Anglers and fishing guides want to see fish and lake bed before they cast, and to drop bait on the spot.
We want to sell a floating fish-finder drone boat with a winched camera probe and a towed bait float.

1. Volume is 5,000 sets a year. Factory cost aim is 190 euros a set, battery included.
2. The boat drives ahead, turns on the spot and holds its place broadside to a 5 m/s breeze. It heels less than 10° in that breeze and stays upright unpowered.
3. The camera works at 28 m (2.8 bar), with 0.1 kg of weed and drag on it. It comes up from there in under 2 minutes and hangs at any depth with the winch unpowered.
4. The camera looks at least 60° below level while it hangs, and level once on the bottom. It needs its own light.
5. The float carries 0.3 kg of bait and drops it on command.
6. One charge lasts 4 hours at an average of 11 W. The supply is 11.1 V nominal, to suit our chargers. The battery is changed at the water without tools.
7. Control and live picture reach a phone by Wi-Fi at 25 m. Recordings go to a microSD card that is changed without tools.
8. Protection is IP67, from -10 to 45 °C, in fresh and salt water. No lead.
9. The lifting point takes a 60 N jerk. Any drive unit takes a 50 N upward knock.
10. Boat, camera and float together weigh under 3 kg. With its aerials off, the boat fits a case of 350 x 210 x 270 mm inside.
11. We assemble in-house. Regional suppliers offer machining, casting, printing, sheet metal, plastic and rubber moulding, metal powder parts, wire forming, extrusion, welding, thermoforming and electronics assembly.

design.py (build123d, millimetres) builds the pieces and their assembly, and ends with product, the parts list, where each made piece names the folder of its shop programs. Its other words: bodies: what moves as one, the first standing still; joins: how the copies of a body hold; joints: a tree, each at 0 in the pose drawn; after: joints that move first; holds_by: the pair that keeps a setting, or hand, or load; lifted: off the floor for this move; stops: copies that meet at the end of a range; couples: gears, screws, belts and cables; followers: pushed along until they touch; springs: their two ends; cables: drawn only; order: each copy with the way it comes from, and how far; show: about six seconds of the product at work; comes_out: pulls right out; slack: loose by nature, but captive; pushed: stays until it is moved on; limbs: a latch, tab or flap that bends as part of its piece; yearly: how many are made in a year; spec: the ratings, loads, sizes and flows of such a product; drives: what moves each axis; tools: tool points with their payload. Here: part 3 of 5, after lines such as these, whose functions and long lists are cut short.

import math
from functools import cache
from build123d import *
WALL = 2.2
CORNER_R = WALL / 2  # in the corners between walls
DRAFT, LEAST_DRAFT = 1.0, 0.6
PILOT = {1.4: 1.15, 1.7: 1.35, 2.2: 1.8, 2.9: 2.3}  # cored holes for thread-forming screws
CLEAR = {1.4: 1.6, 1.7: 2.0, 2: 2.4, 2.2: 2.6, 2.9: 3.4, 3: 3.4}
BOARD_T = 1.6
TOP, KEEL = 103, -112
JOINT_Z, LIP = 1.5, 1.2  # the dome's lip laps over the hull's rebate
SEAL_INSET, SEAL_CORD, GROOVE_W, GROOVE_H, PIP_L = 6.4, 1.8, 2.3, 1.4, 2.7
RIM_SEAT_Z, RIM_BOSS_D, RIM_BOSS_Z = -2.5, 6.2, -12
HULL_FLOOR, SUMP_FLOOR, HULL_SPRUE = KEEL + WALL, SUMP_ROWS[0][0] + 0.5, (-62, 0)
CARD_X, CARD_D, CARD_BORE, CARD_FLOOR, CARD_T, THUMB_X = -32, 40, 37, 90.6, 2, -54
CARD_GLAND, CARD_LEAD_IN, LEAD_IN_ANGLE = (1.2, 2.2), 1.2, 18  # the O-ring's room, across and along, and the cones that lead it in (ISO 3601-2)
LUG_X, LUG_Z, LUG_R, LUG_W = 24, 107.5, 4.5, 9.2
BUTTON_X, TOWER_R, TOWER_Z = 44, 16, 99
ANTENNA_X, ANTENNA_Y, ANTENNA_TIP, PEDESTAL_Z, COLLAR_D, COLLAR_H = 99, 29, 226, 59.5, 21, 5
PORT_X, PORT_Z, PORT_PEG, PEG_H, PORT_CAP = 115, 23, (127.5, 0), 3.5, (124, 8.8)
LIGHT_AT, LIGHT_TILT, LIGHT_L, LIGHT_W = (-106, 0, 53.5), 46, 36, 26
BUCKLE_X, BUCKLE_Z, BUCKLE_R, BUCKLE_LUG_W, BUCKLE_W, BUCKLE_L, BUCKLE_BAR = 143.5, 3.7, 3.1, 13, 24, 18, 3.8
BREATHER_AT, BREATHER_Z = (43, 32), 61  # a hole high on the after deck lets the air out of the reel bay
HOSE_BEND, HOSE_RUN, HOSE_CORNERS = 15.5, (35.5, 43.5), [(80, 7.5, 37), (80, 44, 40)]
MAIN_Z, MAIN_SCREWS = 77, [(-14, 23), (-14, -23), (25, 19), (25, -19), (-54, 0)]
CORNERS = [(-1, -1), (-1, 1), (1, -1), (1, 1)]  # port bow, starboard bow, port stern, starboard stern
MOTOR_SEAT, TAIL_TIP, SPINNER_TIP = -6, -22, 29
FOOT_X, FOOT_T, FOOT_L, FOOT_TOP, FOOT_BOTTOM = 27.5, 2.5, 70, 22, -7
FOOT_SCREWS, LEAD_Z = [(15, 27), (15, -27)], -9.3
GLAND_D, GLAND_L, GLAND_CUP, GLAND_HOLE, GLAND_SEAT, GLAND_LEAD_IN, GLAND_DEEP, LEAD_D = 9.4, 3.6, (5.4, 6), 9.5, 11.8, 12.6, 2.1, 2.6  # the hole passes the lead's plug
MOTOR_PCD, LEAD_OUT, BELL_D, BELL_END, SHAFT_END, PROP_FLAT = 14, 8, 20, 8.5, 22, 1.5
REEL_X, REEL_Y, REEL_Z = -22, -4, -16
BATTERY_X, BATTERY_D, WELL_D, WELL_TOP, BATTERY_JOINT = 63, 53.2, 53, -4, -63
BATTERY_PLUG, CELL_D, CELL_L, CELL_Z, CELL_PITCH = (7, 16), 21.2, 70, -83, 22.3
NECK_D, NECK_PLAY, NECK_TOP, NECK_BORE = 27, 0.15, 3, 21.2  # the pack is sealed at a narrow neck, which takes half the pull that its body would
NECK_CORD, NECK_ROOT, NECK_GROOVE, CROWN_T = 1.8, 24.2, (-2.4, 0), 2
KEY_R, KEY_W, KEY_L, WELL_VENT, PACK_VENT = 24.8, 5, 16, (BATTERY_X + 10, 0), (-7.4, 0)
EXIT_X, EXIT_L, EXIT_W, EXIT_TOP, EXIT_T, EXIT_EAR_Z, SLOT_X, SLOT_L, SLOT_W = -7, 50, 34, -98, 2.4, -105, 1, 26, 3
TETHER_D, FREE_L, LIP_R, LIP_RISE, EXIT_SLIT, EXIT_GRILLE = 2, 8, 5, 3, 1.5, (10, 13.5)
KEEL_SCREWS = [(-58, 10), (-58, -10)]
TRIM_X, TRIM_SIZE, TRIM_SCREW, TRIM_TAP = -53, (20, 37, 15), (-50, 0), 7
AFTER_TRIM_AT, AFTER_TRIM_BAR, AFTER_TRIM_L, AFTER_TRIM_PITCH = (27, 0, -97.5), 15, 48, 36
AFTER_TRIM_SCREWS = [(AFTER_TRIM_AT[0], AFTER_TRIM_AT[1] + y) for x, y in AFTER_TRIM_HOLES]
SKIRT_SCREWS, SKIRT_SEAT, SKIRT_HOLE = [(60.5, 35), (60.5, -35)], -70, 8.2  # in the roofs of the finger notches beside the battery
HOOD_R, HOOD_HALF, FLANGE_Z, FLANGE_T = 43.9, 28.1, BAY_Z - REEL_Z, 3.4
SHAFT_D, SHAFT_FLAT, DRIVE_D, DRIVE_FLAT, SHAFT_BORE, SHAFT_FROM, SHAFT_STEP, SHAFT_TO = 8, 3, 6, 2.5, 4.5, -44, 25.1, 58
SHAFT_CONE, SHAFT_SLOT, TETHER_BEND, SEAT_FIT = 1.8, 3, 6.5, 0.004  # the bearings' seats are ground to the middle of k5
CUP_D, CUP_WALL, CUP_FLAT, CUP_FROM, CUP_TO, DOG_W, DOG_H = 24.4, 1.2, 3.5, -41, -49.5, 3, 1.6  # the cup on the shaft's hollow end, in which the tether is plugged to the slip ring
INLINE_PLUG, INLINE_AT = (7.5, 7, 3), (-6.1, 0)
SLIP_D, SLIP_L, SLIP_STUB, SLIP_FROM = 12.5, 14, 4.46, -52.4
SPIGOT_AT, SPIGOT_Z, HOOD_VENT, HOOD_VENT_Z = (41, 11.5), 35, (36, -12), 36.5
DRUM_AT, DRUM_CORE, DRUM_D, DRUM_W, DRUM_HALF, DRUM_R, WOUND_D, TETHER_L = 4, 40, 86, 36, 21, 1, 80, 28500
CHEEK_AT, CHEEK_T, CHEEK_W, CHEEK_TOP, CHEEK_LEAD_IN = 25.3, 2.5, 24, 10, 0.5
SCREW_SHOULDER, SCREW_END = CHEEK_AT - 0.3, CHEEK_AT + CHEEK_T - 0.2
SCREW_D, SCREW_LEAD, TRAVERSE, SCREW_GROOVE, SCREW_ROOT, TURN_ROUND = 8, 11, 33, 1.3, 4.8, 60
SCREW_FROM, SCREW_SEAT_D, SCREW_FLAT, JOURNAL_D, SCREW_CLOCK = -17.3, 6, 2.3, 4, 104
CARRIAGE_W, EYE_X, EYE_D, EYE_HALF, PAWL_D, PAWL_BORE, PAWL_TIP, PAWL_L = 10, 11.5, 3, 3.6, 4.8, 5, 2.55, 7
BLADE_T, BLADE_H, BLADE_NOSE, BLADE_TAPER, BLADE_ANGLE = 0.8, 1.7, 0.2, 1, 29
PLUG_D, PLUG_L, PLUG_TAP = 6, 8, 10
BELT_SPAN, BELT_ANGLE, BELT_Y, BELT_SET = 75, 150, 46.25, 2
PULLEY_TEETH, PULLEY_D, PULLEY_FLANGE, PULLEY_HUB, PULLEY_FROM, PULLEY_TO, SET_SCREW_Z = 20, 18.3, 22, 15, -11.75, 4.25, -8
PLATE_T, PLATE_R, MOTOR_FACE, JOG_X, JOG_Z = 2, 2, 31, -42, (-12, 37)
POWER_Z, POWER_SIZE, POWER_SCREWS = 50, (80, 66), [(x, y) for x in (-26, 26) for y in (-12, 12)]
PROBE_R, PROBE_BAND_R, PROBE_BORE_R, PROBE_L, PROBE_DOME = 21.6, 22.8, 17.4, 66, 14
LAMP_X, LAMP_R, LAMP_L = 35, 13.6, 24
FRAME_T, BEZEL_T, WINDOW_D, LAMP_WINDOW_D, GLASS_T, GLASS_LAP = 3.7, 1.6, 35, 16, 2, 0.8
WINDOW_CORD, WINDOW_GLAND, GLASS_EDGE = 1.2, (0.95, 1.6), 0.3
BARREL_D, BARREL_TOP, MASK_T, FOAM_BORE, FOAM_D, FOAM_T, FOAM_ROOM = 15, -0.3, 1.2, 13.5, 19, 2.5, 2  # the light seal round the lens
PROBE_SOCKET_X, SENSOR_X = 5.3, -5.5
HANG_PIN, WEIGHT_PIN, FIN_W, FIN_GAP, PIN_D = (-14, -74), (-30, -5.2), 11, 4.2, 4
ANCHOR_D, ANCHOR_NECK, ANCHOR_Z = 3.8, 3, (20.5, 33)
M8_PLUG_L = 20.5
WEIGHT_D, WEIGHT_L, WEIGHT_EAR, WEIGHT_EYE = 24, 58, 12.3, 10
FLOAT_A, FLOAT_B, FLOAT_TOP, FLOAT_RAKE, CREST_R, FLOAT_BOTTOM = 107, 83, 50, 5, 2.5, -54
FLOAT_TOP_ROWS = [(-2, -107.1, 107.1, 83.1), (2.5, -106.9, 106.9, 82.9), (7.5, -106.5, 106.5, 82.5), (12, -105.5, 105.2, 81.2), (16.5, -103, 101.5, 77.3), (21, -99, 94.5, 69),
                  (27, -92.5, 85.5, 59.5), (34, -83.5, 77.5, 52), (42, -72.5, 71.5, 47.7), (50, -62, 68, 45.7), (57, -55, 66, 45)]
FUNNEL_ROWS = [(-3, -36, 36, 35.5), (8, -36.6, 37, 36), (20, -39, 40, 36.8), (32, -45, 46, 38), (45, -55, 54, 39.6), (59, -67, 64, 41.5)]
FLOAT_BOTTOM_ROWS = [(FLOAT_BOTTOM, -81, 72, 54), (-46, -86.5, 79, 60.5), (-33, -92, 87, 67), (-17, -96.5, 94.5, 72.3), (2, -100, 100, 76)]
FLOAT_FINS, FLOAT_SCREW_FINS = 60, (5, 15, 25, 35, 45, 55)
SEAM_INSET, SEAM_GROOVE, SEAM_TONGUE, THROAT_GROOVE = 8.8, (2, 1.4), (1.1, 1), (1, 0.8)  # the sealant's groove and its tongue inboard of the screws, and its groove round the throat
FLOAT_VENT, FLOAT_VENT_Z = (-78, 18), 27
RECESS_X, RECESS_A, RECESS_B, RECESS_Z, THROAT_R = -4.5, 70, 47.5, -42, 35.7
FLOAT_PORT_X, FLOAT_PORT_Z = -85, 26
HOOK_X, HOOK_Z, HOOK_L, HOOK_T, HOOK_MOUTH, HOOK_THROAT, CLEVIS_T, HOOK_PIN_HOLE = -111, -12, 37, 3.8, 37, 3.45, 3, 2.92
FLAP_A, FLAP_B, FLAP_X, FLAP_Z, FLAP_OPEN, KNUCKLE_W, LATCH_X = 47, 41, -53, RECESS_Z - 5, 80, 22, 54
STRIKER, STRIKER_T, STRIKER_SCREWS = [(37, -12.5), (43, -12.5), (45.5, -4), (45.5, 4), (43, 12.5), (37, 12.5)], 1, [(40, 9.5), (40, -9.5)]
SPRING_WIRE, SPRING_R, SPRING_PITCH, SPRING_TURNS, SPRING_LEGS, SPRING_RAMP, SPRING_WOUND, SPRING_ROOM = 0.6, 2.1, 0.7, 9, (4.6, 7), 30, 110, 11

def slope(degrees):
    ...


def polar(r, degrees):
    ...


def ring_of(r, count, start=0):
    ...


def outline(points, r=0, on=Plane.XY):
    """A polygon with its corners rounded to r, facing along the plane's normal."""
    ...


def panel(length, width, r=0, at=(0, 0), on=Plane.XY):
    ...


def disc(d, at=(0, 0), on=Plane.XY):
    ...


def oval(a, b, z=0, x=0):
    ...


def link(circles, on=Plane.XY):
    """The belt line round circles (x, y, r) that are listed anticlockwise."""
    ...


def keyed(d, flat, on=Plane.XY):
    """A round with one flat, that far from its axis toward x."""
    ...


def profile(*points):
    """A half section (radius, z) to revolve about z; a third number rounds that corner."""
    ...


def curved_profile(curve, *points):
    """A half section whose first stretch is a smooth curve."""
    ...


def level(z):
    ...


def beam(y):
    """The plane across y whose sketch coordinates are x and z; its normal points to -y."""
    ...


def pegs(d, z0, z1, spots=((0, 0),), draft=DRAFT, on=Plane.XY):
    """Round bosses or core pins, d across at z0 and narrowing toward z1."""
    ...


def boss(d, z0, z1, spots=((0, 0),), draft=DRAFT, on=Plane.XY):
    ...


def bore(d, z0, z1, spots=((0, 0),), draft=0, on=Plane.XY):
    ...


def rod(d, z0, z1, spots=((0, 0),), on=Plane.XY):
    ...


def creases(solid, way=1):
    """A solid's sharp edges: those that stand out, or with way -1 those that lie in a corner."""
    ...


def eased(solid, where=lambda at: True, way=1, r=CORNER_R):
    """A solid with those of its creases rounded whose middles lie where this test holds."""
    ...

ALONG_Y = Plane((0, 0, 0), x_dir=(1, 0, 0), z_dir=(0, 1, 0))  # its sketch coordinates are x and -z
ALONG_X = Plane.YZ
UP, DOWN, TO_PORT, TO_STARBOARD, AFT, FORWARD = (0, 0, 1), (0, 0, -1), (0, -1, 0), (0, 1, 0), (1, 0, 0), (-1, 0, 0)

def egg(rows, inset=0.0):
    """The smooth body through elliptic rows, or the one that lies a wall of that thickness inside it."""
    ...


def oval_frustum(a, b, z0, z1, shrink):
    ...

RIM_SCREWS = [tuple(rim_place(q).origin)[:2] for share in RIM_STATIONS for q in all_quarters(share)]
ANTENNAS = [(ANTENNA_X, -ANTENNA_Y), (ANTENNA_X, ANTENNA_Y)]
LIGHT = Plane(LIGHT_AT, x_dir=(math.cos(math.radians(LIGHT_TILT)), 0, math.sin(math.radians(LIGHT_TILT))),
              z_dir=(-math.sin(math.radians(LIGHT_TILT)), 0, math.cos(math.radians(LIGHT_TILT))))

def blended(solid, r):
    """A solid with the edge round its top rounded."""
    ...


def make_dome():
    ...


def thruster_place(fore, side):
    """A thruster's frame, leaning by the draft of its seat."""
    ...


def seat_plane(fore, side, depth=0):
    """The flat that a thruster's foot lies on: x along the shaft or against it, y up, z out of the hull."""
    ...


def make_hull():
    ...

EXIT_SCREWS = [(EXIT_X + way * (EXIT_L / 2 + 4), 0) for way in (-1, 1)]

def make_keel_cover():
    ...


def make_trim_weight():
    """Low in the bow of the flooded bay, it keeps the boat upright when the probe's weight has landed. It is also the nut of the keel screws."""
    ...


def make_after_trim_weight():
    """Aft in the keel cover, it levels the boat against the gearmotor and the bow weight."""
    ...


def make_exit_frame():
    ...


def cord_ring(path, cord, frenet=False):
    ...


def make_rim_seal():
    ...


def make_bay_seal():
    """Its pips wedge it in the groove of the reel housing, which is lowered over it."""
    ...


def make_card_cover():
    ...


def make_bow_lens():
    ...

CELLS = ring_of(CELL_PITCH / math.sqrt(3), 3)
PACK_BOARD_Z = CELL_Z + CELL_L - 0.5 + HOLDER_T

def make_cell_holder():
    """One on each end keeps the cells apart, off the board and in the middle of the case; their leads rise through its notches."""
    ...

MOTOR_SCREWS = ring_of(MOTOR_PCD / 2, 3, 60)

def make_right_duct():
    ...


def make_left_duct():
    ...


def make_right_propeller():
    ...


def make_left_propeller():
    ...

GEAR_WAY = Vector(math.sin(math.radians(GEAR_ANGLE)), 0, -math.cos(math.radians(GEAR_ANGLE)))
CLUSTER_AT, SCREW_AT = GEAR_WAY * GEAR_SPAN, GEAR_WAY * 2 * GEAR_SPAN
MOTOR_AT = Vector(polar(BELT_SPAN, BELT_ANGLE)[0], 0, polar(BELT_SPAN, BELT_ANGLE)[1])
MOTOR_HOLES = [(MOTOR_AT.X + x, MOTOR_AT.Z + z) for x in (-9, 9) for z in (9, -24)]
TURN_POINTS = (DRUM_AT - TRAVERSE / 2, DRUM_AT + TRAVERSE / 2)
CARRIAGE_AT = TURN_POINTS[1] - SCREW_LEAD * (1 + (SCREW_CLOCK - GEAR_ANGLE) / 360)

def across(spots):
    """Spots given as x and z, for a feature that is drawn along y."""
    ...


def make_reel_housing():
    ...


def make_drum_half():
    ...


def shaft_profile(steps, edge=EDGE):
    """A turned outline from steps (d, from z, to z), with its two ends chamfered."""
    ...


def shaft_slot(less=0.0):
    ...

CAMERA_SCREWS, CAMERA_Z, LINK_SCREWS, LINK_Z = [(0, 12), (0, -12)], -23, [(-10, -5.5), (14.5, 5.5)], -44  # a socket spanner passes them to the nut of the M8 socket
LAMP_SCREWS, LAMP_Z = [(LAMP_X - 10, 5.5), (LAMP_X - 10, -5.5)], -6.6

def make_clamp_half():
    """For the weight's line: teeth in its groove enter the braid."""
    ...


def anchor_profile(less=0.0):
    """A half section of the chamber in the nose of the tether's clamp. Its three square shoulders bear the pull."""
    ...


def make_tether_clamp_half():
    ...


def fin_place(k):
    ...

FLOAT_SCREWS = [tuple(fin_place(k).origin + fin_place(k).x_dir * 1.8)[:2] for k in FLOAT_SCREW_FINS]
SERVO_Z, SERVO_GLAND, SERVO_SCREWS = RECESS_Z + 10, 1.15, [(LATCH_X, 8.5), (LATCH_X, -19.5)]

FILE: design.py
HINGE_SCREWS, HINGE_T, TONGUE_T, LATCH_EDGE = [(-66, 5), (-66, -5)], 3.5, 2.2, -5.8


@cache
def float_top_body(inset):
    with BuildPart() as body:
        add(egg(FLOAT_TOP_ROWS, inset))
        split(bisect_by=Plane((0, 0, FLOAT_TOP - 2.2 * inset), z_dir=(-slope(FLOAT_RAKE), 0, 1)), keep=Keep.BOTTOM)
        add(egg(FUNNEL_ROWS, -inset), mode=Mode.SUBTRACT)
        if not inset:
            fillet(body.faces().filter_by(GeomType.PLANE).sort_by(Axis.Z)[-1].edges(), CREST_R)
        extrude(link([(FLOAT_PORT_X + 0.5, 0, 9.5 + inset), (-104, 6, 3 + inset), (-104, -6, 3 + inset)], level(FLOAT_PORT_Z - inset)), 25, taper=-3, mode=Mode.SUBTRACT)
    return body.part


def seam_oval(grow, z0, z1, spread):
    return oval_frustum(FLOAT_A - SEAM_INSET + grow, FLOAT_B - SEAM_INSET + grow, z0, z1, -spread)


def seam_band(wide, z0, z1):
    """A band along the sealed seam, that wide at z0, with draft."""
    spread = (z1 - z0) * slope(LEAST_DRAFT)
    return seam_oval(wide / 2, z0, z1, spread) - seam_oval(-wide / 2, z0, z1, -spread)

def make_float_top():
    with BuildPart() as room:
        add(float_top_body(WALL))
        bore(4.5, 0, 25, FLOAT_SCREWS, -LEAST_DRAFT)
        extrude([fin_place(k) * panel(3, 1.6, at=(4.5, 0)) for k in FLOAT_SCREW_FINS], 25, taper=-LEAST_DRAFT, mode=Mode.SUBTRACT)
        # an inner wall shuts the screws out of the air chamber, which breathes through a membrane
        add(seam_band(SEAM_TONGUE[0], -3, 30), mode=Mode.SUBTRACT)
        bore(7.6, FLOAT_VENT_Z, 45, [FLOAT_VENT], -DRAFT)
    with BuildPart() as top:
        add(float_top_body(0))
        add(room.part, mode=Mode.SUBTRACT)
        split(bisect_by=level(-1.5))
        extrude(oval(FLOAT_A - 1.1, FLOAT_B - 1.1), -3, mode=Mode.SUBTRACT)  # its lip laps over the bottom's flange
        add(seam_band(SEAM_TONGUE[0], -SEAM_TONGUE[1], 0))
        add(pegs(PILOT[2.2], 0, 8.5, FLOAT_SCREWS, 0) + pegs(8.2, FLOAT_PORT_Z - 3, FLOAT_PORT_Z + 1, [(FLOAT_PORT_X, 0)], 0) + pegs(1.8, FLOAT_VENT_Z, 45, [FLOAT_VENT], -LEAST_DRAFT), mode=Mode.SUBTRACT)
    return top.part


@cache
def float_bottom_body(inset):
    with BuildPart() as body:
        add(egg(FLOAT_BOTTOM_ROWS, inset))
        if inset:
            split(bisect_by=level(FLOAT_BOTTOM + inset * 1.5))
        add(Pos(RECESS_X, 0) * blended(oval_frustum(RECESS_A + inset, RECESS_B + inset, FLOAT_BOTTOM - 1, RECESS_Z + inset, 0.8), CORNER_R + inset), mode=Mode.SUBTRACT)
        bore(2 * (THROAT_R + inset), 3, FLOAT_BOTTOM, draft=-DRAFT)
    return body.part


def make_float_bottom():
    with BuildPart() as room:
        add(eased(float_bottom_body(WALL), lambda at: at.Z < RECESS_Z + 2 * WALL))  # its corners are rounded
        add(seam_oval(-SEAM_GROOVE[0] / 2 - 1.1, 3, FLOAT_BOTTOM, -1), mode=Mode.INTERSECT)  # leaves a lip inside the sealant's groove
        bore(4.4, SERVO_Z, FLOAT_BOTTOM, SERVO_SCREWS, -LEAST_DRAFT)
        bore(4.6, RECESS_Z + 8.5, FLOAT_BOTTOM, HINGE_SCREWS, -DRAFT)
    with BuildPart() as fin:
        extrude(outline([(-6.5, -2), (4.4, -2), (4.2, -4), (-3.8, -16), (-6.5, -16)], on=beam(0)), 1, both=True)
        extrude(panel(20, 1.5, on=level(-2)), -15, taper=LEAST_DRAFT, mode=Mode.INTERSECT)
    with BuildPart() as clevis:
        extrude(link([(HOOK_X, HOOK_Z, 5), (-94, HOOK_Z - 3, 3), (-94, -2, 1), (-104.8, -2.6, 0.8)], beam(0)), HOOK_T / 2 + CLEVIS_T, both=True)
        extrude(panel(40, HOOK_T + 0.6, at=(HOOK_X, 0), on=level(-30)), 30, mode=Mode.SUBTRACT)
        bore(HOOK_PIN_HOLE, -10, 10, [(HOOK_X, -HOOK_Z)], on=ALONG_Y)
    with BuildPart() as bottom:
        add(float_bottom_body(0).split(level(0), Keep.BOTTOM))
        extrude(oval(FLOAT_A - 1.3, FLOAT_B - 1.3) - disc(2 * THROAT_R + 2), -2.4)
        fillet(creases(bottom.part, -1), CORNER_R)  # under the flange
        add([fin_place(k) * fin.part for k in range(FLOAT_FINS) if k not in FLOAT_SCREW_FINS and k != FLOAT_FINS / 2] + clevis.solids())
        boss(6.6, -2.4, -4.6, FLOAT_SCREWS)  # collars round the screws' heads
        add(room.part, mode=Mode.SUBTRACT)
        add(seam_band(SEAM_GROOVE[0], -SEAM_GROOVE[1], 1), mode=Mode.SUBTRACT)
        extrude(disc(2 * THROAT_R + WALL + THROAT_GROOVE[0]) - disc(2 * THROAT_R + WALL - THROAT_GROOVE[0]), -THROAT_GROOVE[1], mode=Mode.SUBTRACT)
        add(pegs(CLEAR[2.2], 0, -2.4, FLOAT_SCREWS, 0) + pegs(4.6, -2.4, -16, FLOAT_SCREWS) + pegs(PILOT[1.7], SERVO_Z, SERVO_Z - 7, SERVO_SCREWS, 0)
            + pegs(PILOT[2.2], RECESS_Z, RECESS_Z + 7, HINGE_SCREWS, 0) + pegs(7, RECESS_Z, RECESS_Z + WALL, [(LATCH_X, 0)], 0), mode=Mode.SUBTRACT)
        bore(10.8, RECESS_Z + WALL, RECESS_Z + WALL - SERVO_GLAND, [(LATCH_X, 0)], DRAFT)  # gland of the O-ring under the servo
    return bottom.part


HEEL_ROOT = Vector(polar(RECESS_Z - FLAP_Z, 90 + FLAP_OPEN))
HEEL_TIP = HEEL_ROOT + Vector(polar(4.5, 180 + FLAP_OPEN))


def on_spring(r, along=0):
    """A point beside the spring's leg on the flap: r from the hinge, and so far along the leg."""
    return tuple(Vector(FLAP_X, FLAP_Z) + Vector(polar(r, SPRING_RAMP - 90)) + Vector(polar(along, SPRING_RAMP)))[:2]


def spring_room():
    """The gap between the flap's knuckles, and the ramp on which the spring's leg presses."""
    foot, tip = (on_spring(SPRING_R + SPRING_WIRE / 2, along) for along in (5, SPRING_LEGS[1] + 0.8))
    return Solid.extrude(outline([(FLAP_X - 8, FLAP_Z - 6), (foot[0], FLAP_Z - 6), foot, tip, (tip[0] + 0.1, RECESS_Z), (FLAP_X - 8, RECESS_Z)], on=beam(-SPRING_ROOM / 2)), (0, SPRING_ROOM, 0))


def make_bait_flap():
    top, under = RECESS_Z - 0.3, RECESS_Z - 2.4
    heel = [(FLAP_X + x, FLAP_Z + z) for x, z, _ in (Vector(0, 1), HEEL_ROOT, HEEL_TIP, Vector(0, -2.6))]
    with BuildPart() as flap:
        add(oval_frustum(FLAP_A, FLAP_B, top, FLAP_Z, 0.1))
        extrude(oval(FLAP_A - 1.6, FLAP_B - 1.6, under), -3, mode=Mode.SUBTRACT)
        extrude(disc(18, on=level(under)) - disc(15.4, on=level(under)), -2.4)
        for k in range(7):  # ribs that swirl out from the middle
            extrude(Rot(0, 0, k * 360 / 7) * panel(1.3, 50, at=(8.2, 25), on=level(under)) & oval(FLAP_A - 0.7, FLAP_B - 0.7, under), -2.4)
        for y in (-KNUCKLE_W / 2 + 0.8, 0, KNUCKLE_W / 2 - 0.8):  # gussets behind the knuckles
            extrude(outline([(2 - FLAP_A, under + 0.5), (2 - FLAP_A, under - 2.3), (-32, under - 2.3), (-16, under + 0.5)], on=beam(y)), 0.7, both=True)
        extrude(outline([(3.2 - FLAP_A, top - 0.2), (-FLAP_A, top - 0.3), (FLAP_X + 1, top - 1.9), (FLAP_X, FLAP_Z), (FLAP_X + 1.5, FLAP_Z - 1), (3.1 - FLAP_A, top - 4.3)], on=beam(0)), KNUCKLE_W / 2, both=True)
        extrude(outline(heel, on=beam(0)), KNUCKLE_W / 2, both=True)  # meets the float when the flap is open
        rod(6, -KNUCKLE_W / 2, KNUCKLE_W / 2, [(FLAP_X, -FLAP_Z)], ALONG_Y)
        bore(2.75, -KNUCKLE_W / 2, KNUCKLE_W / 2, [(FLAP_X, -FLAP_Z)], on=ALONG_Y)
        add(spring_room(), mode=Mode.SUBTRACT)
        boss(4, under, FLAP_Z + STRIKER_T, STRIKER_SCREWS)
        extrude(Face(outline(STRIKER, 1, level(FLAP_Z)).outer_wire().offset_2d(0.2)), STRIKER_T, dir=UP, mode=Mode.SUBTRACT)
        bore(PILOT[1.7], FLAP_Z, top, STRIKER_SCREWS)
    return flap.part


def make_striker_plate():
    """The latch slides on it."""
    with BuildPart() as plate:
        extrude(outline(STRIKER, 1), STRIKER_T)
        bore(CLEAR[1.7], 0, STRIKER_T, STRIKER_SCREWS)
    return plate.part


SPRING_ANGLE = 360 * SPRING_TURNS + 90 + SPRING_RAMP
SPRING_L = SPRING_PITCH * SPRING_ANGLE / 360
SPRING_TIPS = [(FLAP_X - SPRING_R, SPRING_L / 2, FLAP_Z + SPRING_LEGS[0]), (on_spring(SPRING_R, SPRING_LEGS[1])[0], -SPRING_L / 2, on_spring(SPRING_R, SPRING_LEGS[1])[1])]


def make_flap_spring():
    """It throws the flap open against the air under it: 19 N mm when shut, 5 when open."""
    (block, flap), half = (Vector(tip) for tip in SPRING_TIPS), (SPRING_L + SPRING_WIRE) / 2 + 0.02
    with BuildPart() as spring:
        rod(2 * SPRING_R + SPRING_WIRE + 0.04, -half, half, [(FLAP_X, -FLAP_Z)], ALONG_Y)
        bore(2 * SPRING_R - SPRING_WIRE - 0.04, -half, half, [(FLAP_X, -FLAP_Z)], on=ALONG_Y)
        rod(SPRING_WIRE, 0, SPRING_LEGS[0], on=Plane(block, z_dir=DOWN))
        rod(SPRING_WIRE, 0, -SPRING_LEGS[1], on=Plane(flap, z_dir=Vector(polar(1, SPRING_RAMP)).rotate(Axis.X, 90)))
    return spring.part


def make_hinge_block():
    with BuildPart() as block:
        half = KNUCKLE_W / 2 + 5
        extrude(outline([(-70.5, -9), (-67, -half), (-61.5, -half), (-61.5, half), (-67, half), (-70.5, 9)], 0.5, level(RECESS_Z)), -HINGE_T)
        # the spring's fixed leg stands in a hole in this tongue
        extrude(panel(10, SPRING_ROOM - 1, at=(FLAP_X - 5.2, 0), on=level(RECESS_Z)), -TONGUE_T)
        bore(2 * SPRING_WIRE, RECESS_Z, RECESS_Z - TONGUE_T, [(SPRING_TIPS[0][0] + SPRING_WIRE / 2, SPRING_TIPS[0][1])])
        for side in (1, -1):
            cheek = link([(FLAP_X, FLAP_Z, 3.3), (FLAP_X + 3.1, RECESS_Z - 0.4, 0.4), (-62.5, RECESS_Z - 0.4, 0.4), (-62.5, RECESS_Z - HINGE_T + 0.4, 0.4)], beam(side * (KNUCKLE_W / 2 + 2.3)))
            extrude(cheek, 2, both=True)
        bore(2.45, -half, half, [(FLAP_X, -FLAP_Z)], on=ALONG_Y)
        bore(CLEAR[2.2], RECESS_Z, RECESS_Z - HINGE_T, HINGE_SCREWS)
    return block.part


def make_bait_latch():
    """Its origin lies on the servo's axis, at the roof of the float's recess."""
    with BuildPart() as latch:
        finger = link([(0, 0, 4.6), (-11, 0, 3.4)], level(LATCH_EDGE))
        extrude(finger, -7.6 - LATCH_EDGE)
        extrude(finger, -5 - LATCH_EDGE, taper=50)  # its ramps lift the flap home
        boss(9, LATCH_EDGE, -0.6)
        extrude(keyed(4.85, 1.93, level(-0.6)), -4.4, mode=Mode.SUBTRACT)
        bore(CLEAR[2], -5, -8)
    return latch.part


def make_tow_hook():
    """Its pin lies along y at the origin, and the buckle's bar in its eye, HOOK_L above."""
    with BuildPart() as hook:
        eye, throat = HOOK_L - 0.2, HOOK_THROAT / 2
        for way in (1, -1):
            extrude(link([(0, eye, 6.3), (0, HOOK_L - 18, 4.4)], beam(0)) + panel(4.6, HOOK_L - 18, at=(0, HOOK_L / 2 - 9), on=beam(0)) + disc(9, on=beam(0)), way * HOOK_T / 2)
        mouth = Pos(0, 0, HOOK_L) * Rot(0, -HOOK_MOUTH, 0) * outline([(0, throat), (-4.5, throat), (-10, 4.5), (-10, -4.5), (-4.5, -throat), (0, -throat)], on=beam(0))  # springs over the bar
        for way in (1, -1):  # the eye flares, so that the float can roll and yaw on the bar
            bore(BUCKLE_BAR + 0.7, 0, way * HOOK_T / 2, [(0, -eye)], -30, ALONG_Y)
        extrude([mouth, link([(0, HOOK_L - 10, 2), (0, HOOK_L - 18, 1.6)], beam(0)), disc(3.6, on=beam(0))], HOOK_T, both=True, mode=Mode.SUBTRACT)
    return hook.part



MAIN_OUTLINE = [(-58, -14), (-44, -27), (30, -27), (30, 27), (-44, 27), (-58, 14)]
LINK_OUTLINE = [(-12.8, -5.5), (-10.8, -8.5), (19, -8.5), (19, 8.5), (-10.8, 8.5), (-12.8, 5.5)]
LAMP_OUTLINE = [(LAMP_X, 0, 8.3), (LAMP_X - 11, 6.5, 2), (LAMP_X - 11, -6.5, 2)]
# where the leads plug in, in each board's coordinates
POWER_PLUGS = {"battery": (34, 0), "reel": (-36, 0), "link": (0, 29), "tether": (0, -29),
               **{f"thruster {k + 1}": (fore * 35.5, side * 24) for k, (fore, side) in enumerate(CORNERS)}}
MAIN_PLUGS = {"link": (7, 22), "button": (25, 7), "port": (25, -7), "gps": (11.5, -19), "light": (-45, -14), "radio 1": (15, -5), "radio 2": (15, 5)}
LINK_PLUGS = {"tether": (7, 4.9), "sensor": (-5, 4.9), "camera": (1.5, -4.9), "lamp": (15.3, -3.5)}
LAMP_PADS = (LAMP_X - 10.5, 0)


def bare_board(shape, holes, d):
    with BuildPart() as board:
        extrude(shape, BOARD_T)
        bore(d, 0, BOARD_T, holes)
    return board.part


def make_main_board():
    return bare_board(outline(MAIN_OUTLINE), MAIN_SCREWS, 2.7)


def make_power_board():
    return bare_board(panel(*POWER_SIZE), POWER_SCREWS, 3.2)


def make_link_board():
    return bare_board(outline(LINK_OUTLINE), LINK_SCREWS, 2)


def make_lamp_board():
    return bare_board(link(LAMP_OUTLINE), LAMP_SCREWS, 2)


# ======== Bought parts

def turned(*points):
    with BuildPart() as part:
        revolve(profile(*points), Axis.Z)
    return part.part


def tube(outer, inner, z0, z1):
    return turned((inner / 2, z0), (outer / 2, z0), (outer / 2, z1), (inner / 2, z1))


def pan_screw(d, length, head, high, point):
    with BuildPart() as screw:
        revolve(profile((0, -length), (d / 2 - min(point, 0.4 * d), -length), (d / 2, point - length), (d / 2, 0), (head / 2, 0), (head / 2, 0.55 * high), (head / 3, high), (0, high)), Axis.Z)
        extrude([panel(0.5 * head, 0.12 * head, on=level(high)), panel(0.12 * head, 0.5 * head, on=level(high))], -0.6 * high, mode=Mode.SUBTRACT)
    return screw.part


@cache
def tapping_screw(d, length):
    return pan_screw(d, length, 1.9 * d, 0.83 * d, 0.8 * d)


@cache
def machine_screw(d, length):
    return pan_screw(d, length, *{2: (4, 1.6), 3: (5.6, 2.4)}[d], 0.12 * d)


def hexagon(flats, z):
    return outline(ring_of(flats / math.sqrt(3), 6), on=level(z))


def socket_screw(points, key):
    with BuildPart() as screw:
        revolve(profile(*points), Axis.Z)
        extrude(hexagon(key, points[-1][1]), -1.5, mode=Mode.SUBTRACT)
    return screw.part


def nut(d, flats, high):
    with BuildPart() as part:
        extrude(hexagon(flats, 0), -high)
        bore(d, 0, -high)
    return part.part


def dowel(d, length):
    return turned((0, 0), (0.4 * d, 0), (d / 2, 0.1 * d), (d / 2, length - 0.1 * d), (0.4 * d, length), (0, length))


def knurled_pin(d, length):
    with BuildPart() as pin:
        add(dowel(d, length))
        bore(0.3, 0, 3, ring_of(d / 2, 12))
    return pin.part


def sunk_tapping_screw(length):
    with BuildPart() as screw:
        revolve(profile((0, -length), (0.15, -length), (0.7, 1 - length), (0.7, -0.6), (1.3, 0), (0, 0)), Axis.Z)
        extrude([panel(1.4, 0.3), panel(0.3, 1.4)], -0.5, mode=Mode.SUBTRACT)
    return screw.part


def e_clip(groove, outside, thick):
    with BuildPart() as clip:
        rod(outside, 0, thick)
        bore(groove, 0, thick)
        extrude(outline([(0, -0.42 * groove), (outside, -0.7 * groove), (outside, 0.7 * groove), (0, 0.42 * groove)]), thick, mode=Mode.SUBTRACT)
    return clip.part


def o_ring(inner, cord):
    with BuildPart() as ring:
        Torus((inner + cord) / 2, cord / 2)
    return ring.part


def window(d):
    """Its ground chamfer leads it into its O-ring."""
    return turned((0, 0), (d / 2 - GLASS_EDGE, 0), (d / 2, 1.7 * GLASS_EDGE), (d / 2, GLASS_T), (0, GLASS_T))


def bearing(inner, outer, wide):
    """Inner and outer ring."""
    middle = inner + 0.32 * (outer - inner)
    return tube(middle, inner, 0, wide), turned((middle / 2 + 0.05, 0.3), (outer / 2 - 0.6, 0.3), (outer / 2 - 0.6, 0), (outer / 2, 0), (outer / 2, wide), (outer / 2 - 0.6, wide),
                                                (outer / 2 - 0.6, wide - 0.3), (middle / 2 + 0.05, wide - 0.3))


def lip_seal(d):
    r = d / 2
    return turned((r + 3.1, 0), (r + 3.1, 4), (r + 0.5, 4), (r - 0.1, 1), (r + 0.8, 0.5), (r + 1.3, 3), (r + 2.1, 3), (r + 2.1, 0))


def make_thruster_stator():
    seat = 3.495
    with BuildPart() as stator:
        revolve(profile((seat, MOTOR_SEAT), (9.2, MOTOR_SEAT), (9.2, -3.5), (4.5, -3.5), (4.5, -2), (8, -2), (8, 5.5), (4.5, 5.5), (4.5, 6), (seat, 6), (seat, 3), (3, 3), (3, -3), (seat, -3)), Axis.Z)
        bore(2, MOTOR_SEAT, -3.5, MOTOR_SCREWS)
        extrude(panel(4, 3.6, 0.5, (LEAD_OUT - 2, 0), level(MOTOR_SEAT)), -5)  # potted lead-out
    return stator.part


def make_thruster_rotor():
    """Its shaft slides through both bearings by hand, so that no force passes their balls; retaining compound and the clip hold it."""
    r = 1.49
    with BuildPart() as rotor:
        revolve(profile((0, -7.8), (r, -7.8), (r, -6.65), (1.15, -6.65), (1.15, -6), (r, -6), (r, 6), (2, 6), (2, 7), (8.3, 7), (8.3, -2.5), (BELL_D / 2, -2.5), (BELL_D / 2, BELL_END), (0, BELL_END)), Axis.Z)
        extrude(keyed(4, PROP_FLAT, level(BELL_END)), SHAFT_END - BELL_END)
        bore(2, SHAFT_END, SHAFT_END - 6)
    return rotor.part


def groove_height(angle):
    """The middle of the endless groove, so many degrees after its port end: a right-hand and a left-hand helix, with a round turn between them."""
    stroke = 360 * TRAVERSE / SCREW_LEAD
    out = abs((angle + stroke) % (2 * stroke) - stroke)
    rounding = sum(way * max(TURN_ROUND - away, 0) ** 2 / (2 * TURN_ROUND) for way, away in ((1, out), (-1, stroke - out)))
    return TURN_POINTS[0] + (out + rounding) * SCREW_LEAD / 360


def make_diamond_screw():
    half, deep = SCREW_GROOVE / 2, SCREW_ROOT / 2 - 0.6
    section = profile((deep, -half), (SCREW_D / 2 + 0.3, -half), (SCREW_D / 2 + 0.3, half), (deep, half))
    with BuildPart() as screw:
        revolve(profile((deep + 0.3, SCREW_FROM), (SCREW_D / 2, SCREW_FROM), (SCREW_D / 2, SCREW_SHOULDER), (deep + 0.3, SCREW_SHOULDER)).rotate(Axis.Z, 45), Axis.Z)
        for start in range(-90, 720 * TRAVERSE // SCREW_LEAD - 90, 180):
            loft([Rot(0, 0, angle) * Pos(0, 0, groove_height(angle)) * section for angle in range(start, start + 181, 15)], mode=Mode.SUBTRACT)
        revolve(shaft_profile([(JOURNAL_D, -SCREW_END, -SCREW_SHOULDER), (SCREW_SEAT_D, -SCREW_SHOULDER, SCREW_FROM), (SCREW_ROOT, SCREW_FROM, SCREW_SHOULDER),
                               (JOURNAL_D, SCREW_SHOULDER, SCREW_END)]).rotate(Axis.Z, 45), Axis.Z)
        extrude(panel(4, 10, at=(SCREW_FLAT + 2, 0), on=level(-CHEEK_AT)), SCREW_FROM + CHEEK_AT, mode=Mode.SUBTRACT)
    return screw.part


def make_pawl():
    """Its blade is pointed at both ends, and long enough to bridge each crossing of the grooves."""
    end, flank = PAWL_D / 2, PAWL_D / 2 - BLADE_TAPER
    half = [(end, BLADE_NOSE / 2), (flank, BLADE_T / 2), (-flank, BLADE_T / 2), (-end, BLADE_NOSE / 2)]
    with BuildPart() as pawl:
        revolve(shaft_profile([(PAWL_D, 0, PAWL_L)]), Axis.Z)
        extrude(disc(PAWL_D + 2) - outline(half + [(-x, -y) for x, y in half]), BLADE_H, mode=Mode.SUBTRACT)
    return pawl.part


def make_gearmotor():
    """Worm gearbox, 370 motor and Hall encoder, in the reel's coordinates."""
    x, z = MOTOR_AT.X, MOTOR_AT.Z
    with BuildPart() as motor:
        extrude(panel(32, 46, 3, (x, z - 8), beam(MOTOR_FACE)), 25)
        rod(24.4, z - 31, z - 62, [(x - 3, MOTOR_FACE - 14)])
        rod(23, z - 62, z - 71, [(x - 3, MOTOR_FACE - 14)])
        bore(3, MOTOR_FACE, MOTOR_FACE - 6, across(MOTOR_HOLES), on=ALONG_Y)
        bore(DRIVE_D + 0.1, MOTOR_FACE, MOTOR_FACE - 20, [(x, -z)], on=ALONG_Y)
        bore(10, MOTOR_FACE - 8, MOTOR_FACE - 14.2, [(x, -z)], on=ALONG_Y)
    return motor.part


def make_gearmotor_shaft():
    with BuildPart() as shaft:
        rod(DRIVE_D, MOTOR_FACE - 19.9, MOTOR_FACE + 4)
        rod(9.8, MOTOR_FACE - 8.1, MOTOR_FACE - 14.1)
        extrude(keyed(DRIVE_D, DRIVE_FLAT, level(MOTOR_FACE + 4)), 14.5)
    return shaft.part


def make_pulley():  # 3GT, its origin in the belt's middle plane
    r, hub, flange = PULLEY_D / 2, PULLEY_HUB / 2, PULLEY_FLANGE / 2
    with BuildPart() as pulley:
        revolve(profile((0, PULLEY_FROM), (hub, PULLEY_FROM), (hub, -PULLEY_TO), (flange, -PULLEY_TO), (flange, -3.55), (r, -3.55), (r, 3.55), (flange, 3.55), (flange, PULLEY_TO), (0, PULLEY_TO)), Axis.Z)
        bore(1.7, -3.55, 3.55, ring_of(r - 0.3, PULLEY_TEETH))
        bore(DRIVE_D + 0.03, PULLEY_FROM, PULLEY_TO)
        bore(3, 0, hub, [(0, SET_SCREW_Z)], on=ALONG_X)
    return pulley.part


POTTING_FROM = SHAFT_FROM + 3  # the tether's jacket ends in the resin, and its six cores run on into the plug cup


def make_wound_tether():
    core, half = DRUM_CORE / 2, DRUM_W / 2
    return turned((core, -half, DRUM_R), (WOUND_D / 2, -half), (WOUND_D / 2, half), (core, half, DRUM_R))


def make_slip_ring_stator():
    r, at = SLIP_D / 2, SLIP_FROM
    return turned((2.3, at), (r, at), (r, at - SLIP_L), (0, at - SLIP_L), (0, at - 11), (2.3, at - 11), (2.3, at - 9), (4.1, at - 9), (4.1, at - 3), (2.3, at - 3))


def make_slip_ring_rotor():
    r, at = SLIP_STUB / 2, SLIP_FROM
    return turned((0, CUP_TO), (r, CUP_TO), (r, at - 3.1), (4, at - 3.1), (4, at - 8.9), (r, at - 8.9), (r, at - 10.9), (0, at - 10.9))


def make_inline_plug():  # both halves, mated
    with BuildPart() as plug:
        extrude(panel(*INLINE_PLUG[:2], 0.4, INLINE_AT, level(SHAFT_FROM)), -INLINE_PLUG[2])
    return plug.part


def make_shaft_potting():
    """Thixotropic resin closes the hollow shaft, whose slot lies in the water, and anchors the tether's aramid. A needle injects it from the open end, beginning at the slot."""
    start = DRUM_AT - TETHER_BEND
    with BuildPart() as potting:
        rod(SHAFT_BORE - 0.06, POTTING_FROM, DRUM_AT + 2)
        extrude(shaft_slot(0.03), SHAFT_FLAT - 1)
        bore(TETHER_D + 0.1, POTTING_FROM, start)
        revolve(disc(TETHER_D + 0.1, on=level(start)), Axis((TETHER_BEND, 0, start), (0, 1, 0)), 90, mode=Mode.SUBTRACT)
    return potting.part


def make_breather_tube():
    """It rises all the way, so that it drains, and is long enough for the dome to be held 80 mm over the hull."""
    low, high = Vector(REEL_X + SPIGOT_AT[0], REEL_Y + SPIGOT_AT[1], REEL_Z + SPIGOT_Z - 7), Vector(*BREATHER_AT, BREATHER_Z + 6)
    with BuildLine() as path:
        FilletPolyline(low, (low.X, low.Y, HOSE_RUN[0]), *HOSE_CORNERS, (high.X, high.Y, HOSE_RUN[1]), high, radius=HOSE_BEND)
    with BuildPart() as hose:
        for d, mode in ((5, Mode.ADD), (3, Mode.SUBTRACT)):
            sweep(Pos(low) * disc(d), path.wire(), mode=mode)
    return hose.part


def make_belt():
    loops = [link([(0, 0, r), (MOTOR_AT.X, MOTOR_AT.Z, r)], beam(BELT_Y)) for r in (PULLEY_D / 2 + 1.2, PULLEY_D / 2)]
    with BuildPart() as belt:
        extrude(loops[0] - loops[1], 3, both=True)
    return belt.part


def make_cell():  # 21700
    return turned((0, 0), (CELL_D / 2, 0), (CELL_D / 2, CELL_L - 0.5), (5, CELL_L - 0.5), (5, CELL_L), (0, CELL_L))


def make_pack_board():
    with BuildPart() as board:
        rod(44, 0, 1.6)
        extrude([panel(10, 18, at=(x, 0), on=level(1.6)) for x in (-12, 12)], 1.5)
        extrude([panel(6, 8, at=spot) for spot in CELLS], CELL_Z + CELL_L - PACK_BOARD_Z)  # nickel tabs
    return board.part


BATTERY_POLES = [(0, y) for y in (-5, -1, 5)]


def make_pack_socket():  # its live contacts lie sunk
    with BuildPart() as socket:
        extrude(panel(BATTERY_PLUG[0] - 0.1, BATTERY_PLUG[1] - 0.1, 1, on=level(PACK_BOARD_Z + 1.6)), NECK_TOP - 0.6 - PACK_BOARD_Z - 1.6)
        bore(2, NECK_TOP, NECK_TOP - 7, BATTERY_POLES)
    return socket.part


def make_well_plug():
    with BuildPart() as plug:
        extrude(panel(BATTERY_PLUG[0] - 0.1, BATTERY_PLUG[1] - 0.1, 1, on=level(NECK_TOP)), WALL)
        extrude(panel(BATTERY_PLUG[0] + 5, BATTERY_PLUG[1] + 5, 2, on=level(NECK_TOP + WALL)), 8)
        rod(2, NECK_TOP, NECK_TOP - 6.3, BATTERY_POLES)
    return plug.part


def make_antenna():
    base = PEDESTAL_Z + 2
    with BuildPart() as antenna:
        revolve(profile((3.175, base), (6.5, base), (6.5, 143), (3.4, 179), (3.1, ANTENNA_TIP), (0, ANTENNA_TIP), (0, base + 7.6), (3.175, base + 7.6)), Axis.Z)
        fillet(antenna.edges().group_by(Axis.Z)[-1], 2.8)
    return antenna.part


def bulkhead(d, flats, up, down):
    """A panel socket with a thread on each side of its sealing flange, which a spanner holds."""
    with BuildPart() as socket:
        rod(d, -down, 2 + up)
        extrude(Rot(0, 0, 30) * hexagon(flats, 0), 2)
    return socket.part


def make_port_cap():
    """Its origin lies at the foot of the peg, and the cap stands beside it toward x."""
    span = math.dist(PORT_PEG, PORT_CAP)
    with BuildPart() as cap:
        revolve(Pos(span, 0) * profile((3.85, 0), (5, 0), (5, 7), (4.4, 7.6), (0, 7.6), (0, 6.2), (3.85, 6.2)), Axis((span, 0, 0), UP))
        rod(4.6, 0, 2)
        arch = [link([(span / 2 + 1, z, r) for z in (-10, 9)], beam(0)) for r in (span / 2 - 0.5, span / 2 - 1.3)]
        extrude(arch[0] - arch[1] - panel(30, 20, at=(0, -9), on=beam(0)) - panel(10, 14, at=(span, 0), on=beam(0)), 1.2, both=True)
        bore(2.2, 0, 2)
    return cap.part


def make_lead_potting():
    with BuildPart() as potting:
        boss(GLAND_CUP[0] - 0.06, 0, 0.03 - GLAND_CUP[1])
        bore(LEAD_D, 0, -GLAND_CUP[1])
    return potting.part


def make_tether_anchor():
    """The tether's jacket is stripped for 6 mm and its aramid spread in resin, on which the clamp is closed. The resin also seals both ends of the jacket."""
    with BuildPart() as anchor:
        revolve(anchor_profile(0.03), Axis.Z)
        bore(TETHER_D + 0.1, *ANCHOR_Z)
    return anchor.part


def make_m8_plug():
    with BuildPart() as plug:
        revolve(profile((4, 2), (5.6, 2), (5.6, 3), (6.4, 3.5), (6.4, 11), (5.6, 11.5), (4.9, 12), (4.8, M8_PLUG_L - 0.6), (4.2, M8_PLUG_L), (0, M8_PLUG_L), (0, 8.6), (4, 8.6)), Axis.Z)
        bore(1.6, 4, 11.5, ring_of(6.8, 10))
    return plug.part


def make_power_button():
    return turned((0, -19), (7, -19), (7, -13), (8, -13), (8, 0), (9, 0), (9, 0.8), (8, 1.6), (6.2, 1.6), (6.2, 1), (5, 1), (5, 1.6), (0, 1.6))


def make_thumb_screw():
    with BuildPart() as screw:
        revolve(profile((0, -5), (1, -5), (1, 0), (2.2, 0), (2.2, 1.4), (4.2, 1.8), (4.2, 4), (3.7, 4.4), (0, 4.4)), Axis.Z)
        bore(0.6, 1.4, 4.4, ring_of(4.25, 20))
    return screw.part


def make_bow_lamp():
    with BuildPart() as lamp:
        revolve(curved_profile([(2.5, 6.1), (1.8, 7.9), (0.15, 8.6)], (0, 8.6), (0, 0), (2.9, 0), (2.9, 1), (2.5, 1)), Axis.Z)
        rod(0.5, 0, -4, [(-1.25, 0), (1.25, 0)])
    return lamp.part


def make_gps_module():
    with BuildPart() as module:
        extrude(panel(25, 25, 2), -4)
        extrude(panel(27, 27, on=level(-4)), -3)
    return module.part


SHACKLE_W = LUG_W + 7


def make_shackle():
    """Its pin lies along y at the origin."""
    half = SHACKLE_W / 2 - 1.6
    with BuildPart() as shackle:
        with BuildLine(Plane.YZ) as bow:
            Line((-half, 2), (-half, 10))
            ThreePointArc((-half, 10), (0, 10 + half), (half, 10))
            Line((half, 10), (half, 2))
        sweep(disc(2.8, (0, -half), level(2)), bow.wire())
        for side in (1, -1):
            rod(6.6, side * (half - 1.6), side * (half + 1.6), on=ALONG_Y)
        bore(3, -10, 10, on=ALONG_Y)
        bore(3.1, -10, 0, on=ALONG_Y)
    return shackle.part


def make_shackle_pin():
    """Its collar bears at z = 0."""
    with BuildPart() as pin:
        revolve(profile((0, -SHACKLE_W), (1.2, -SHACKLE_W), (1.5, 0.3 - SHACKLE_W), (1.5, 0), (2.4, 0), (2.4, 1.2), (0, 1.2)), Axis.Z)
        extrude(panel(0.6, 5, on=level(1.2)), -0.7, mode=Mode.SUBTRACT)
    return pin.part


LOOP_PATH = [(5.2, -5.1, 115), (-4, -6, 113.6), (-25, -8, 110), (-45, -11, 107), (-62, -15, 103), (-72, -22, 97.5), (-67, -31, 94.5), (-51, -33, 97), (-32, -26, 105.5), (-17, -16, 111),
             (-4, -12, 113.6), (14, -10.2, 116.3), *((LUG_X + x, y - LUG_W / 2 - 1.9, 117.3) for x, y in (polar(4.2, a) for a in range(-90, 91, 45))),
             (14, -4, 116.3), (5.8, -5, 115.1)]


def make_lifting_loop():
    return cord_ring(Edge.make_spline([Vector(p) for p in LOOP_PATH]), 5.6, True)


def make_ferrule():
    with BuildPart() as ferrule:
        extrude(link([(-3, 0, 4), (3, 0, 4)], ALONG_X) - link([(-3, 0, 2.7), (3, 0, 2.7)], ALONG_X), 10, both=True)
        for side in (1, -1):  # marks of the crimp
            bore(4, 4 * side, 3.3 * side, [(0, -3), (0, 3)], 50)
    return ferrule.part

def make_camera():  # M12 lens, 0.4 behind the window so that the bezel stays out of its view
    with BuildPart() as camera:
        revolve(curved_profile([(5.5, 0), (3, 0.95), (0.5, 1.3)], (0, 1.3), (0, CAMERA_Z - 3), (8, CAMERA_Z - 3), (8, CAMERA_Z), (15, CAMERA_Z), (15, CAMERA_Z + 1.6), (8.5, CAMERA_Z + 1.6),
                               (8.5, -14), (6, -14), (6, -5), (BARREL_D / 2, -4), (BARREL_D / 2, BARREL_TOP), (6, BARREL_TOP)), Axis.Z)
        bore(CLEAR[1.7], CAMERA_Z, CAMERA_Z + 2, CAMERA_SCREWS)
    return camera.part


def make_release_pin():
    """Ball-detent pin; its head bears at z = 0."""
    with BuildPart() as pin:
        revolve(profile((0, -14.5), (1.4, -14.5), (PIN_D / 2, -13.8), (PIN_D / 2, 0), (3, 0), (3, 5), (2.5, 5.5), (0, 5.5)), Axis.Z)
        with Locations((1.35, 0, -12.2)):
            Sphere(1)
        bore(2, -4, 4, [(0, -3.2)], on=ALONG_Y)
    return pin.part


def make_servo():
    with BuildPart() as servo:
        extrude(panel(12, 23, 1, (0, -5.5), level(RECESS_Z + WALL)), 24)
        extrude(panel(12, 32.5, 1, (0, -5.5), level(SERVO_Z)), 2)
        rod(6.9, RECESS_Z, RECESS_Z + WALL)
        bore(CLEAR[1.7], SERVO_Z, SERVO_Z + 2, [(0, y) for x, y in SERVO_SCREWS])
        bore(4.9, RECESS_Z, RECESS_Z + 9)
        bore(8.2, RECESS_Z + 4, RECESS_Z + 7.2)
    return servo.part


def make_servo_shaft():
    with BuildPart() as shaft:
        rod(4.8, 8.9, -0.6)
        rod(8, 4.1, 7.1)
        extrude(keyed(4.8, 1.9, level(-0.6)), -4.3)
        bore(2, -4.9, 0)
    return shaft.part



def facing(origin, way, x=None):
    return Plane(origin, x_dir=x, z_dir=way).location


FLIP = Rot(180, 0, 0)
HULL = Pos(0, 0, -KEEL)
REEL = HULL * Pos(REEL_X, REEL_Y, REEL_Z)
BATTERY = HULL * Pos(BATTERY_X, 0, 0)
THRUSTERS = [HULL * thruster_place(*corner).location for corner in CORNERS]
RIGHT_HANDED = [fore == side for fore, side in CORNERS]
CARRIAGE = REEL * Pos(SCREW_AT) * ALONG_Y.offset(CARRIAGE_AT).location
BUCKLE = HULL * Pos(BUCKLE_X, 0, BUCKLE_Z) * Rot(0, 70, 0)
TOW_BAR = (BUCKLE * Pos(BUCKLE_L, 0, 0)).position
HOOK_LEAN, FLOAT_PITCH, FLOAT_ROLL = 2, 5.75, 7
HOOK = Pos(TOW_BAR) * Rot(FLOAT_ROLL, 0, 0) * Rot(0, HOOK_LEAN, 0) * Pos(0, 0, -HOOK_L)
FLOAT = HOOK * Rot(0, FLOAT_PITCH - HOOK_LEAN, 0) * Pos(-HOOK_X, 0, -HOOK_Z)
PROBE_ROLL = math.degrees(math.asin((PROBE_BAND_R - LAMP_R) / LAMP_X))
PROBE = Pos(80, -208, PROBE_BAND_R) * Rot(0, 0, -6) * Rot(0, PROBE_ROLL, 0) * Rot(90, 0, 0)
WEIGHT = Pos(-47, -162, WEIGHT_D / 2) * Rot(0, 0, 8) * Rot(-90, 0, 0)
HANG, PROBE_SIDE = (PROBE * Pos(HANG_PIN[0], 0, HANG_PIN[1])).position, (PROBE * Rot(-90, 0, 0)).z_axis.direction
SWING = Plane(HANG, z_dir=PROBE_SIDE).intersect(Axis((SLOT_X, 0, 0), UP))  # the tether's clamp points at the plumb line under the exit
TETHER_CLAMP = facing(HANG, SWING - HANG, PROBE_SIDE.cross(SWING - HANG))
LINE_CLAMPS = [PROBE * Pos(WEIGHT_PIN[0], 0, WEIGHT_PIN[1]) * Rot(0, -110, 0), WEIGHT * Pos(0, 0, WEIGHT_EYE) * Rot(0, 70, 0)]
CLAMPS = [TETHER_CLAMP, *LINE_CLAMPS]
RELEASE_PINS = [PROBE * Pos(HANG_PIN[0], -4.8, HANG_PIN[1]) * Rot(90, 0, 0) * Rot(0, 0, 90), PROBE * Pos(WEIGHT_PIN[0], -5.5, WEIGHT_PIN[1]) * Rot(90, 0, 0)]
PORTS = [HULL * Pos(PORT_X, 0, PORT_Z), FLOAT * Pos(FLOAT_PORT_X, 0, FLOAT_PORT_Z), PROBE * Pos(PROBE_SOCKET_X, 0, -PROBE_L) * FLIP]
PORT_WALLS = [WALL, WALL, PROBE_R - PROBE_BORE_R]
RING_R = 9


def spindle(at, y, clock=0):
    return REEL * facing(Vector(at) + Vector(0, y, 0), TO_STARBOARD, GEAR_WAY) * Rot(0, 0, clock)


def spot(place, *point):
    return [round(v, 3) for v in (place * Pos(*point)).position]


def way(place, *direction):
    return [round(v, 5) for v in (place * Pos(*direction)).position - place.position]


AXLE = (0, 0, 0)
PULLEYS = [spindle(AXLE, BELT_Y) * FLIP, spindle(MOTOR_AT, BELT_Y, 180)]
TRIM = HULL * Pos(0, 0, HULL_FLOOR + WALL)

if __name__ == "__main__":
    right_duct, right_propeller = make_right_duct(), make_right_propeller()
    left_duct, left_propeller = make_left_duct(), make_left_propeller()
    stator, rotor, small_clip = make_thruster_stator(), make_thruster_rotor(), e_clip(2.3, 6, 0.6)
    small_inner, small_outer = bearing(3, 7, 3)
    drive_inner, drive_outer = bearing(DRIVE_D, 13, 5)
    hollow_inner, hollow_outer = bearing(SHAFT_D, 16, 5)
    lead_ring, lead_potting, cell_holder = o_ring(9, 1.5), make_lead_potting(), make_cell_holder()
    drum_half, pulley, cell, antenna, clamp = make_drum_half(), make_pulley(), make_cell(), make_antenna(), make_clamp_half()
    antenna_base, antenna_nut, port, port_nut, plug = bulkhead(6.35, 9.5, 7, 8), nut(6.35, 8, 2), bulkhead(8, 12, 6, 9), nut(8, 10, 2.4), make_m8_plug()
    release_pin, pull_ring, membrane, bezel_screw = make_release_pin(), o_ring(2 * RING_R - 1.1, 1.1), tube(7, 0, 0, 0.3), sunk_tapping_screw(10)
    tether_clamp, clamp_nut = make_tether_clamp_half(), nut(2, 4, -1.6)
    keel_screw = socket_screw([(0, -8), (1.2, -8), (1.5, -7.7), (1.5, -1.86), (3.36, 0), (0, 0)], 2)
    set_screw = socket_screw([(0, -5), (1.15, -5), (1.5, -4.64), (1.5, 0), (0, 0)], 1.5)
    pawl_plug = socket_screw([(0, -PLUG_L), (2.4, -PLUG_L), (3, 0.6 - PLUG_L), (3, 0), (5.25, 0), (5.25, 0.5), (4.75, 1.3), (2.3, 3.3), (0, 3.3)], 4)
    fine, short, middle, long = tapping_screw(1.7, 8), tapping_screw(2.2, 6.5), tapping_screw(2.2, 9.5), tapping_screw(2.9, 9.5)
    assembly = Compound(children=[
        HULL * make_hull(),  # Hull-1
        HULL * make_dome(),  # Dome-1
        HULL * make_keel_cover(),  # Keel cover-1
        HULL * make_exit_frame(),  # Cable exit frame-1
        HULL * Pos(0, 0, JOINT_Z - GROOVE_H / 2) * make_rim_seal(),  # Rim seal-1
        *[HULL * Pos(x, y, RIM_SEAT_Z) * FLIP * middle for x, y in RIM_SCREWS],  # Rim screw
        TRIM * make_trim_weight(),  # Trim weight-1
        HULL * Pos(AFTER_TRIM_AT) * make_after_trim_weight(),  # After trim weight-1
        *[HULL * Pos(x, y, AFTER_TRIM_AT[2] + AFTER_TRIM_BAR) * tapping_screw(2.9, 22) for x, y in AFTER_TRIM_SCREWS],  # Trim screw
        *[HULL * Pos(x, y, z + 0.09) * FLIP * keel_screw for spots, z in ((KEEL_SCREWS, KEEL), ([TRIM_SCREW], HULL_FLOOR)) for x, y in spots],  # Keel screw, nylon patch
        REEL * Pos(*HOOD_VENT, HOOD_VENT_Z) * tube(10, 0, 0, 0.3),  # Vent membrane-1
        *[place * membrane for place in (HULL * Pos(*WELL_VENT, NECK_TOP + WALL), BATTERY * Pos(*PACK_VENT, NECK_GROOVE[1] + CROWN_T), FLOAT * Pos(*FLOAT_VENT, FLOAT_VENT_Z) * FLIP)],  # Small vent membrane
        HULL * make_breather_tube(),  # Breather tube-1
        *[HULL * Pos(x, y, SKIRT_SEAT - 2) * FLIP * long for x, y in SKIRT_SCREWS],  # Skirt screw
        *[HULL * Pos(x, y, EXIT_EAR_Z + 1.6) * short for x, y in EXIT_SCREWS],  # Exit frame screw

        HULL * Pos(CARD_X, 0, TOP - CARD_T) * make_card_cover(),  # Card cover-1
        HULL * Pos(CARD_X, 0, TOP - CARD_T - CARD_LEAD_IN - CARD_GLAND[1] / 2) * o_ring(34.3, 1.5),  # Card cover O-ring-1
        HULL * Pos(THUMB_X, 0, TOP - CARD_T) * tube(3, 2, -4, 0),  # Thumb screw insert-1
        HULL * Pos(THUMB_X, 0, TOP) * make_thumb_screw(),  # Thumb screw-1
        HULL * LIGHT.location * make_bow_lens(),  # Bow lens-1
        HULL * Pos(*LIGHT_AT[:2], LIGHT_AT[2] - 11) * make_bow_lamp(),  # Bow lamp-1
        HULL * Pos(BUTTON_X, 0, TOWER_Z) * make_power_button(),  # Power button-1
        HULL * Pos(BUTTON_X, 0, TOWER_Z - WALL) * nut(16, 19, 3),  # Button nut-1
        *[HULL * Pos(x, y, PEDESTAL_Z) * antenna_base for x, y in ANTENNAS],  # Antenna base
        *[HULL * Pos(x, y, PEDESTAL_Z - WALL) * antenna_nut for x, y in ANTENNAS],  # Antenna nut
        *[HULL * Pos(x, y, 0) * antenna for x, y in ANTENNAS],  # Antenna
        *[place * port for place in PORTS],  # M8 socket
        *[place * Pos(0, 0, -wall) * port_nut for place, wall in zip(PORTS, PORT_WALLS)],  # Socket nut
        *[place * plug for place in PORTS],  # M8 plug
        HULL * facing((*PORT_PEG, PORT_Z), UP, Vector(PORT_CAP) - Vector(PORT_PEG)) * make_port_cap(),  # Socket cap-1
        HULL * Pos(LUG_X, 0, LUG_Z) * make_shackle(),  # Shackle-1
        HULL * facing((LUG_X, -SHACKLE_W / 2, LUG_Z), TO_PORT) * make_shackle_pin(),  # Shackle pin-1
        HULL * make_lifting_loop(),  # Lifting loop-1
        HULL * Pos(5, -8.1, 115) * Rot(0, -8.5, 5.7) * make_ferrule(),  # Ferrule-1
        HULL * Pos(0, 0, MAIN_Z) * make_main_board(),  # Main board-1
        *[HULL * Pos(x, y, MAIN_Z) * FLIP * middle for x, y in MAIN_SCREWS],  # Main board screw
        HULL * Pos(7, 0, TOP - WALL) * make_gps_module(),  # GPS module-1

        *[place * right_duct for place, right in zip(THRUSTERS, RIGHT_HANDED) if right],  # Right duct
        *[place * left_duct for place, right in zip(THRUSTERS, RIGHT_HANDED) if not right],  # Left duct
        *[place * right_propeller for place, right in zip(THRUSTERS, RIGHT_HANDED) if right],  # Right propeller
        *[place * left_propeller for place, right in zip(THRUSTERS, RIGHT_HANDED) if not right],  # Left propeller
        *[place * stator for place in THRUSTERS],  # Thruster stator
        *[place * rotor for place in THRUSTERS],  # Thruster rotor
        *[place * Pos(0, 0, z) * small_outer for place in THRUSTERS for z in (MOTOR_SEAT, 3)],  # Thruster bearing outer ring
        *[place * Pos(0, 0, z) * small_inner for place in THRUSTERS for z in (MOTOR_SEAT, 3)],  # Thruster bearing inner ring
        *[place * Pos(0, 0, MOTOR_SEAT - 0.62) * small_clip for place in THRUSTERS],  # Rotor clip
        *[place * Pos(x, y, MOTOR_SEAT - 2) * FLIP * machine_screw(2, 5) for place in THRUSTERS for x, y in MOTOR_SCREWS],  # Motor screw, nylon patch
        *[place * Pos(0, 0, SHAFT_END + 4) * machine_screw(2, 8) for place in THRUSTERS],  # Propeller screw, nylon patch
        *[HULL * seat_plane(*corner).location * Pos(z, y, FOOT_T) * middle for corner in CORNERS for y, z in FOOT_SCREWS],  # Duct screw
        *[place * facing((FOOT_X + GLAND_DEEP - 0.8, 0, LEAD_Z), AFT) * lead_ring for place in THRUSTERS],  # Lead O-ring
        *[place * facing((FOOT_X + GLAND_L, 0, LEAD_Z), AFT) * lead_potting for place in THRUSTERS],  # Lead potting

        REEL * make_reel_housing(),  # Reel housing-1
        REEL * Pos(0, 0, FLANGE_Z + GROOVE_H / 2) * make_bay_seal(),  # Bay seal-1
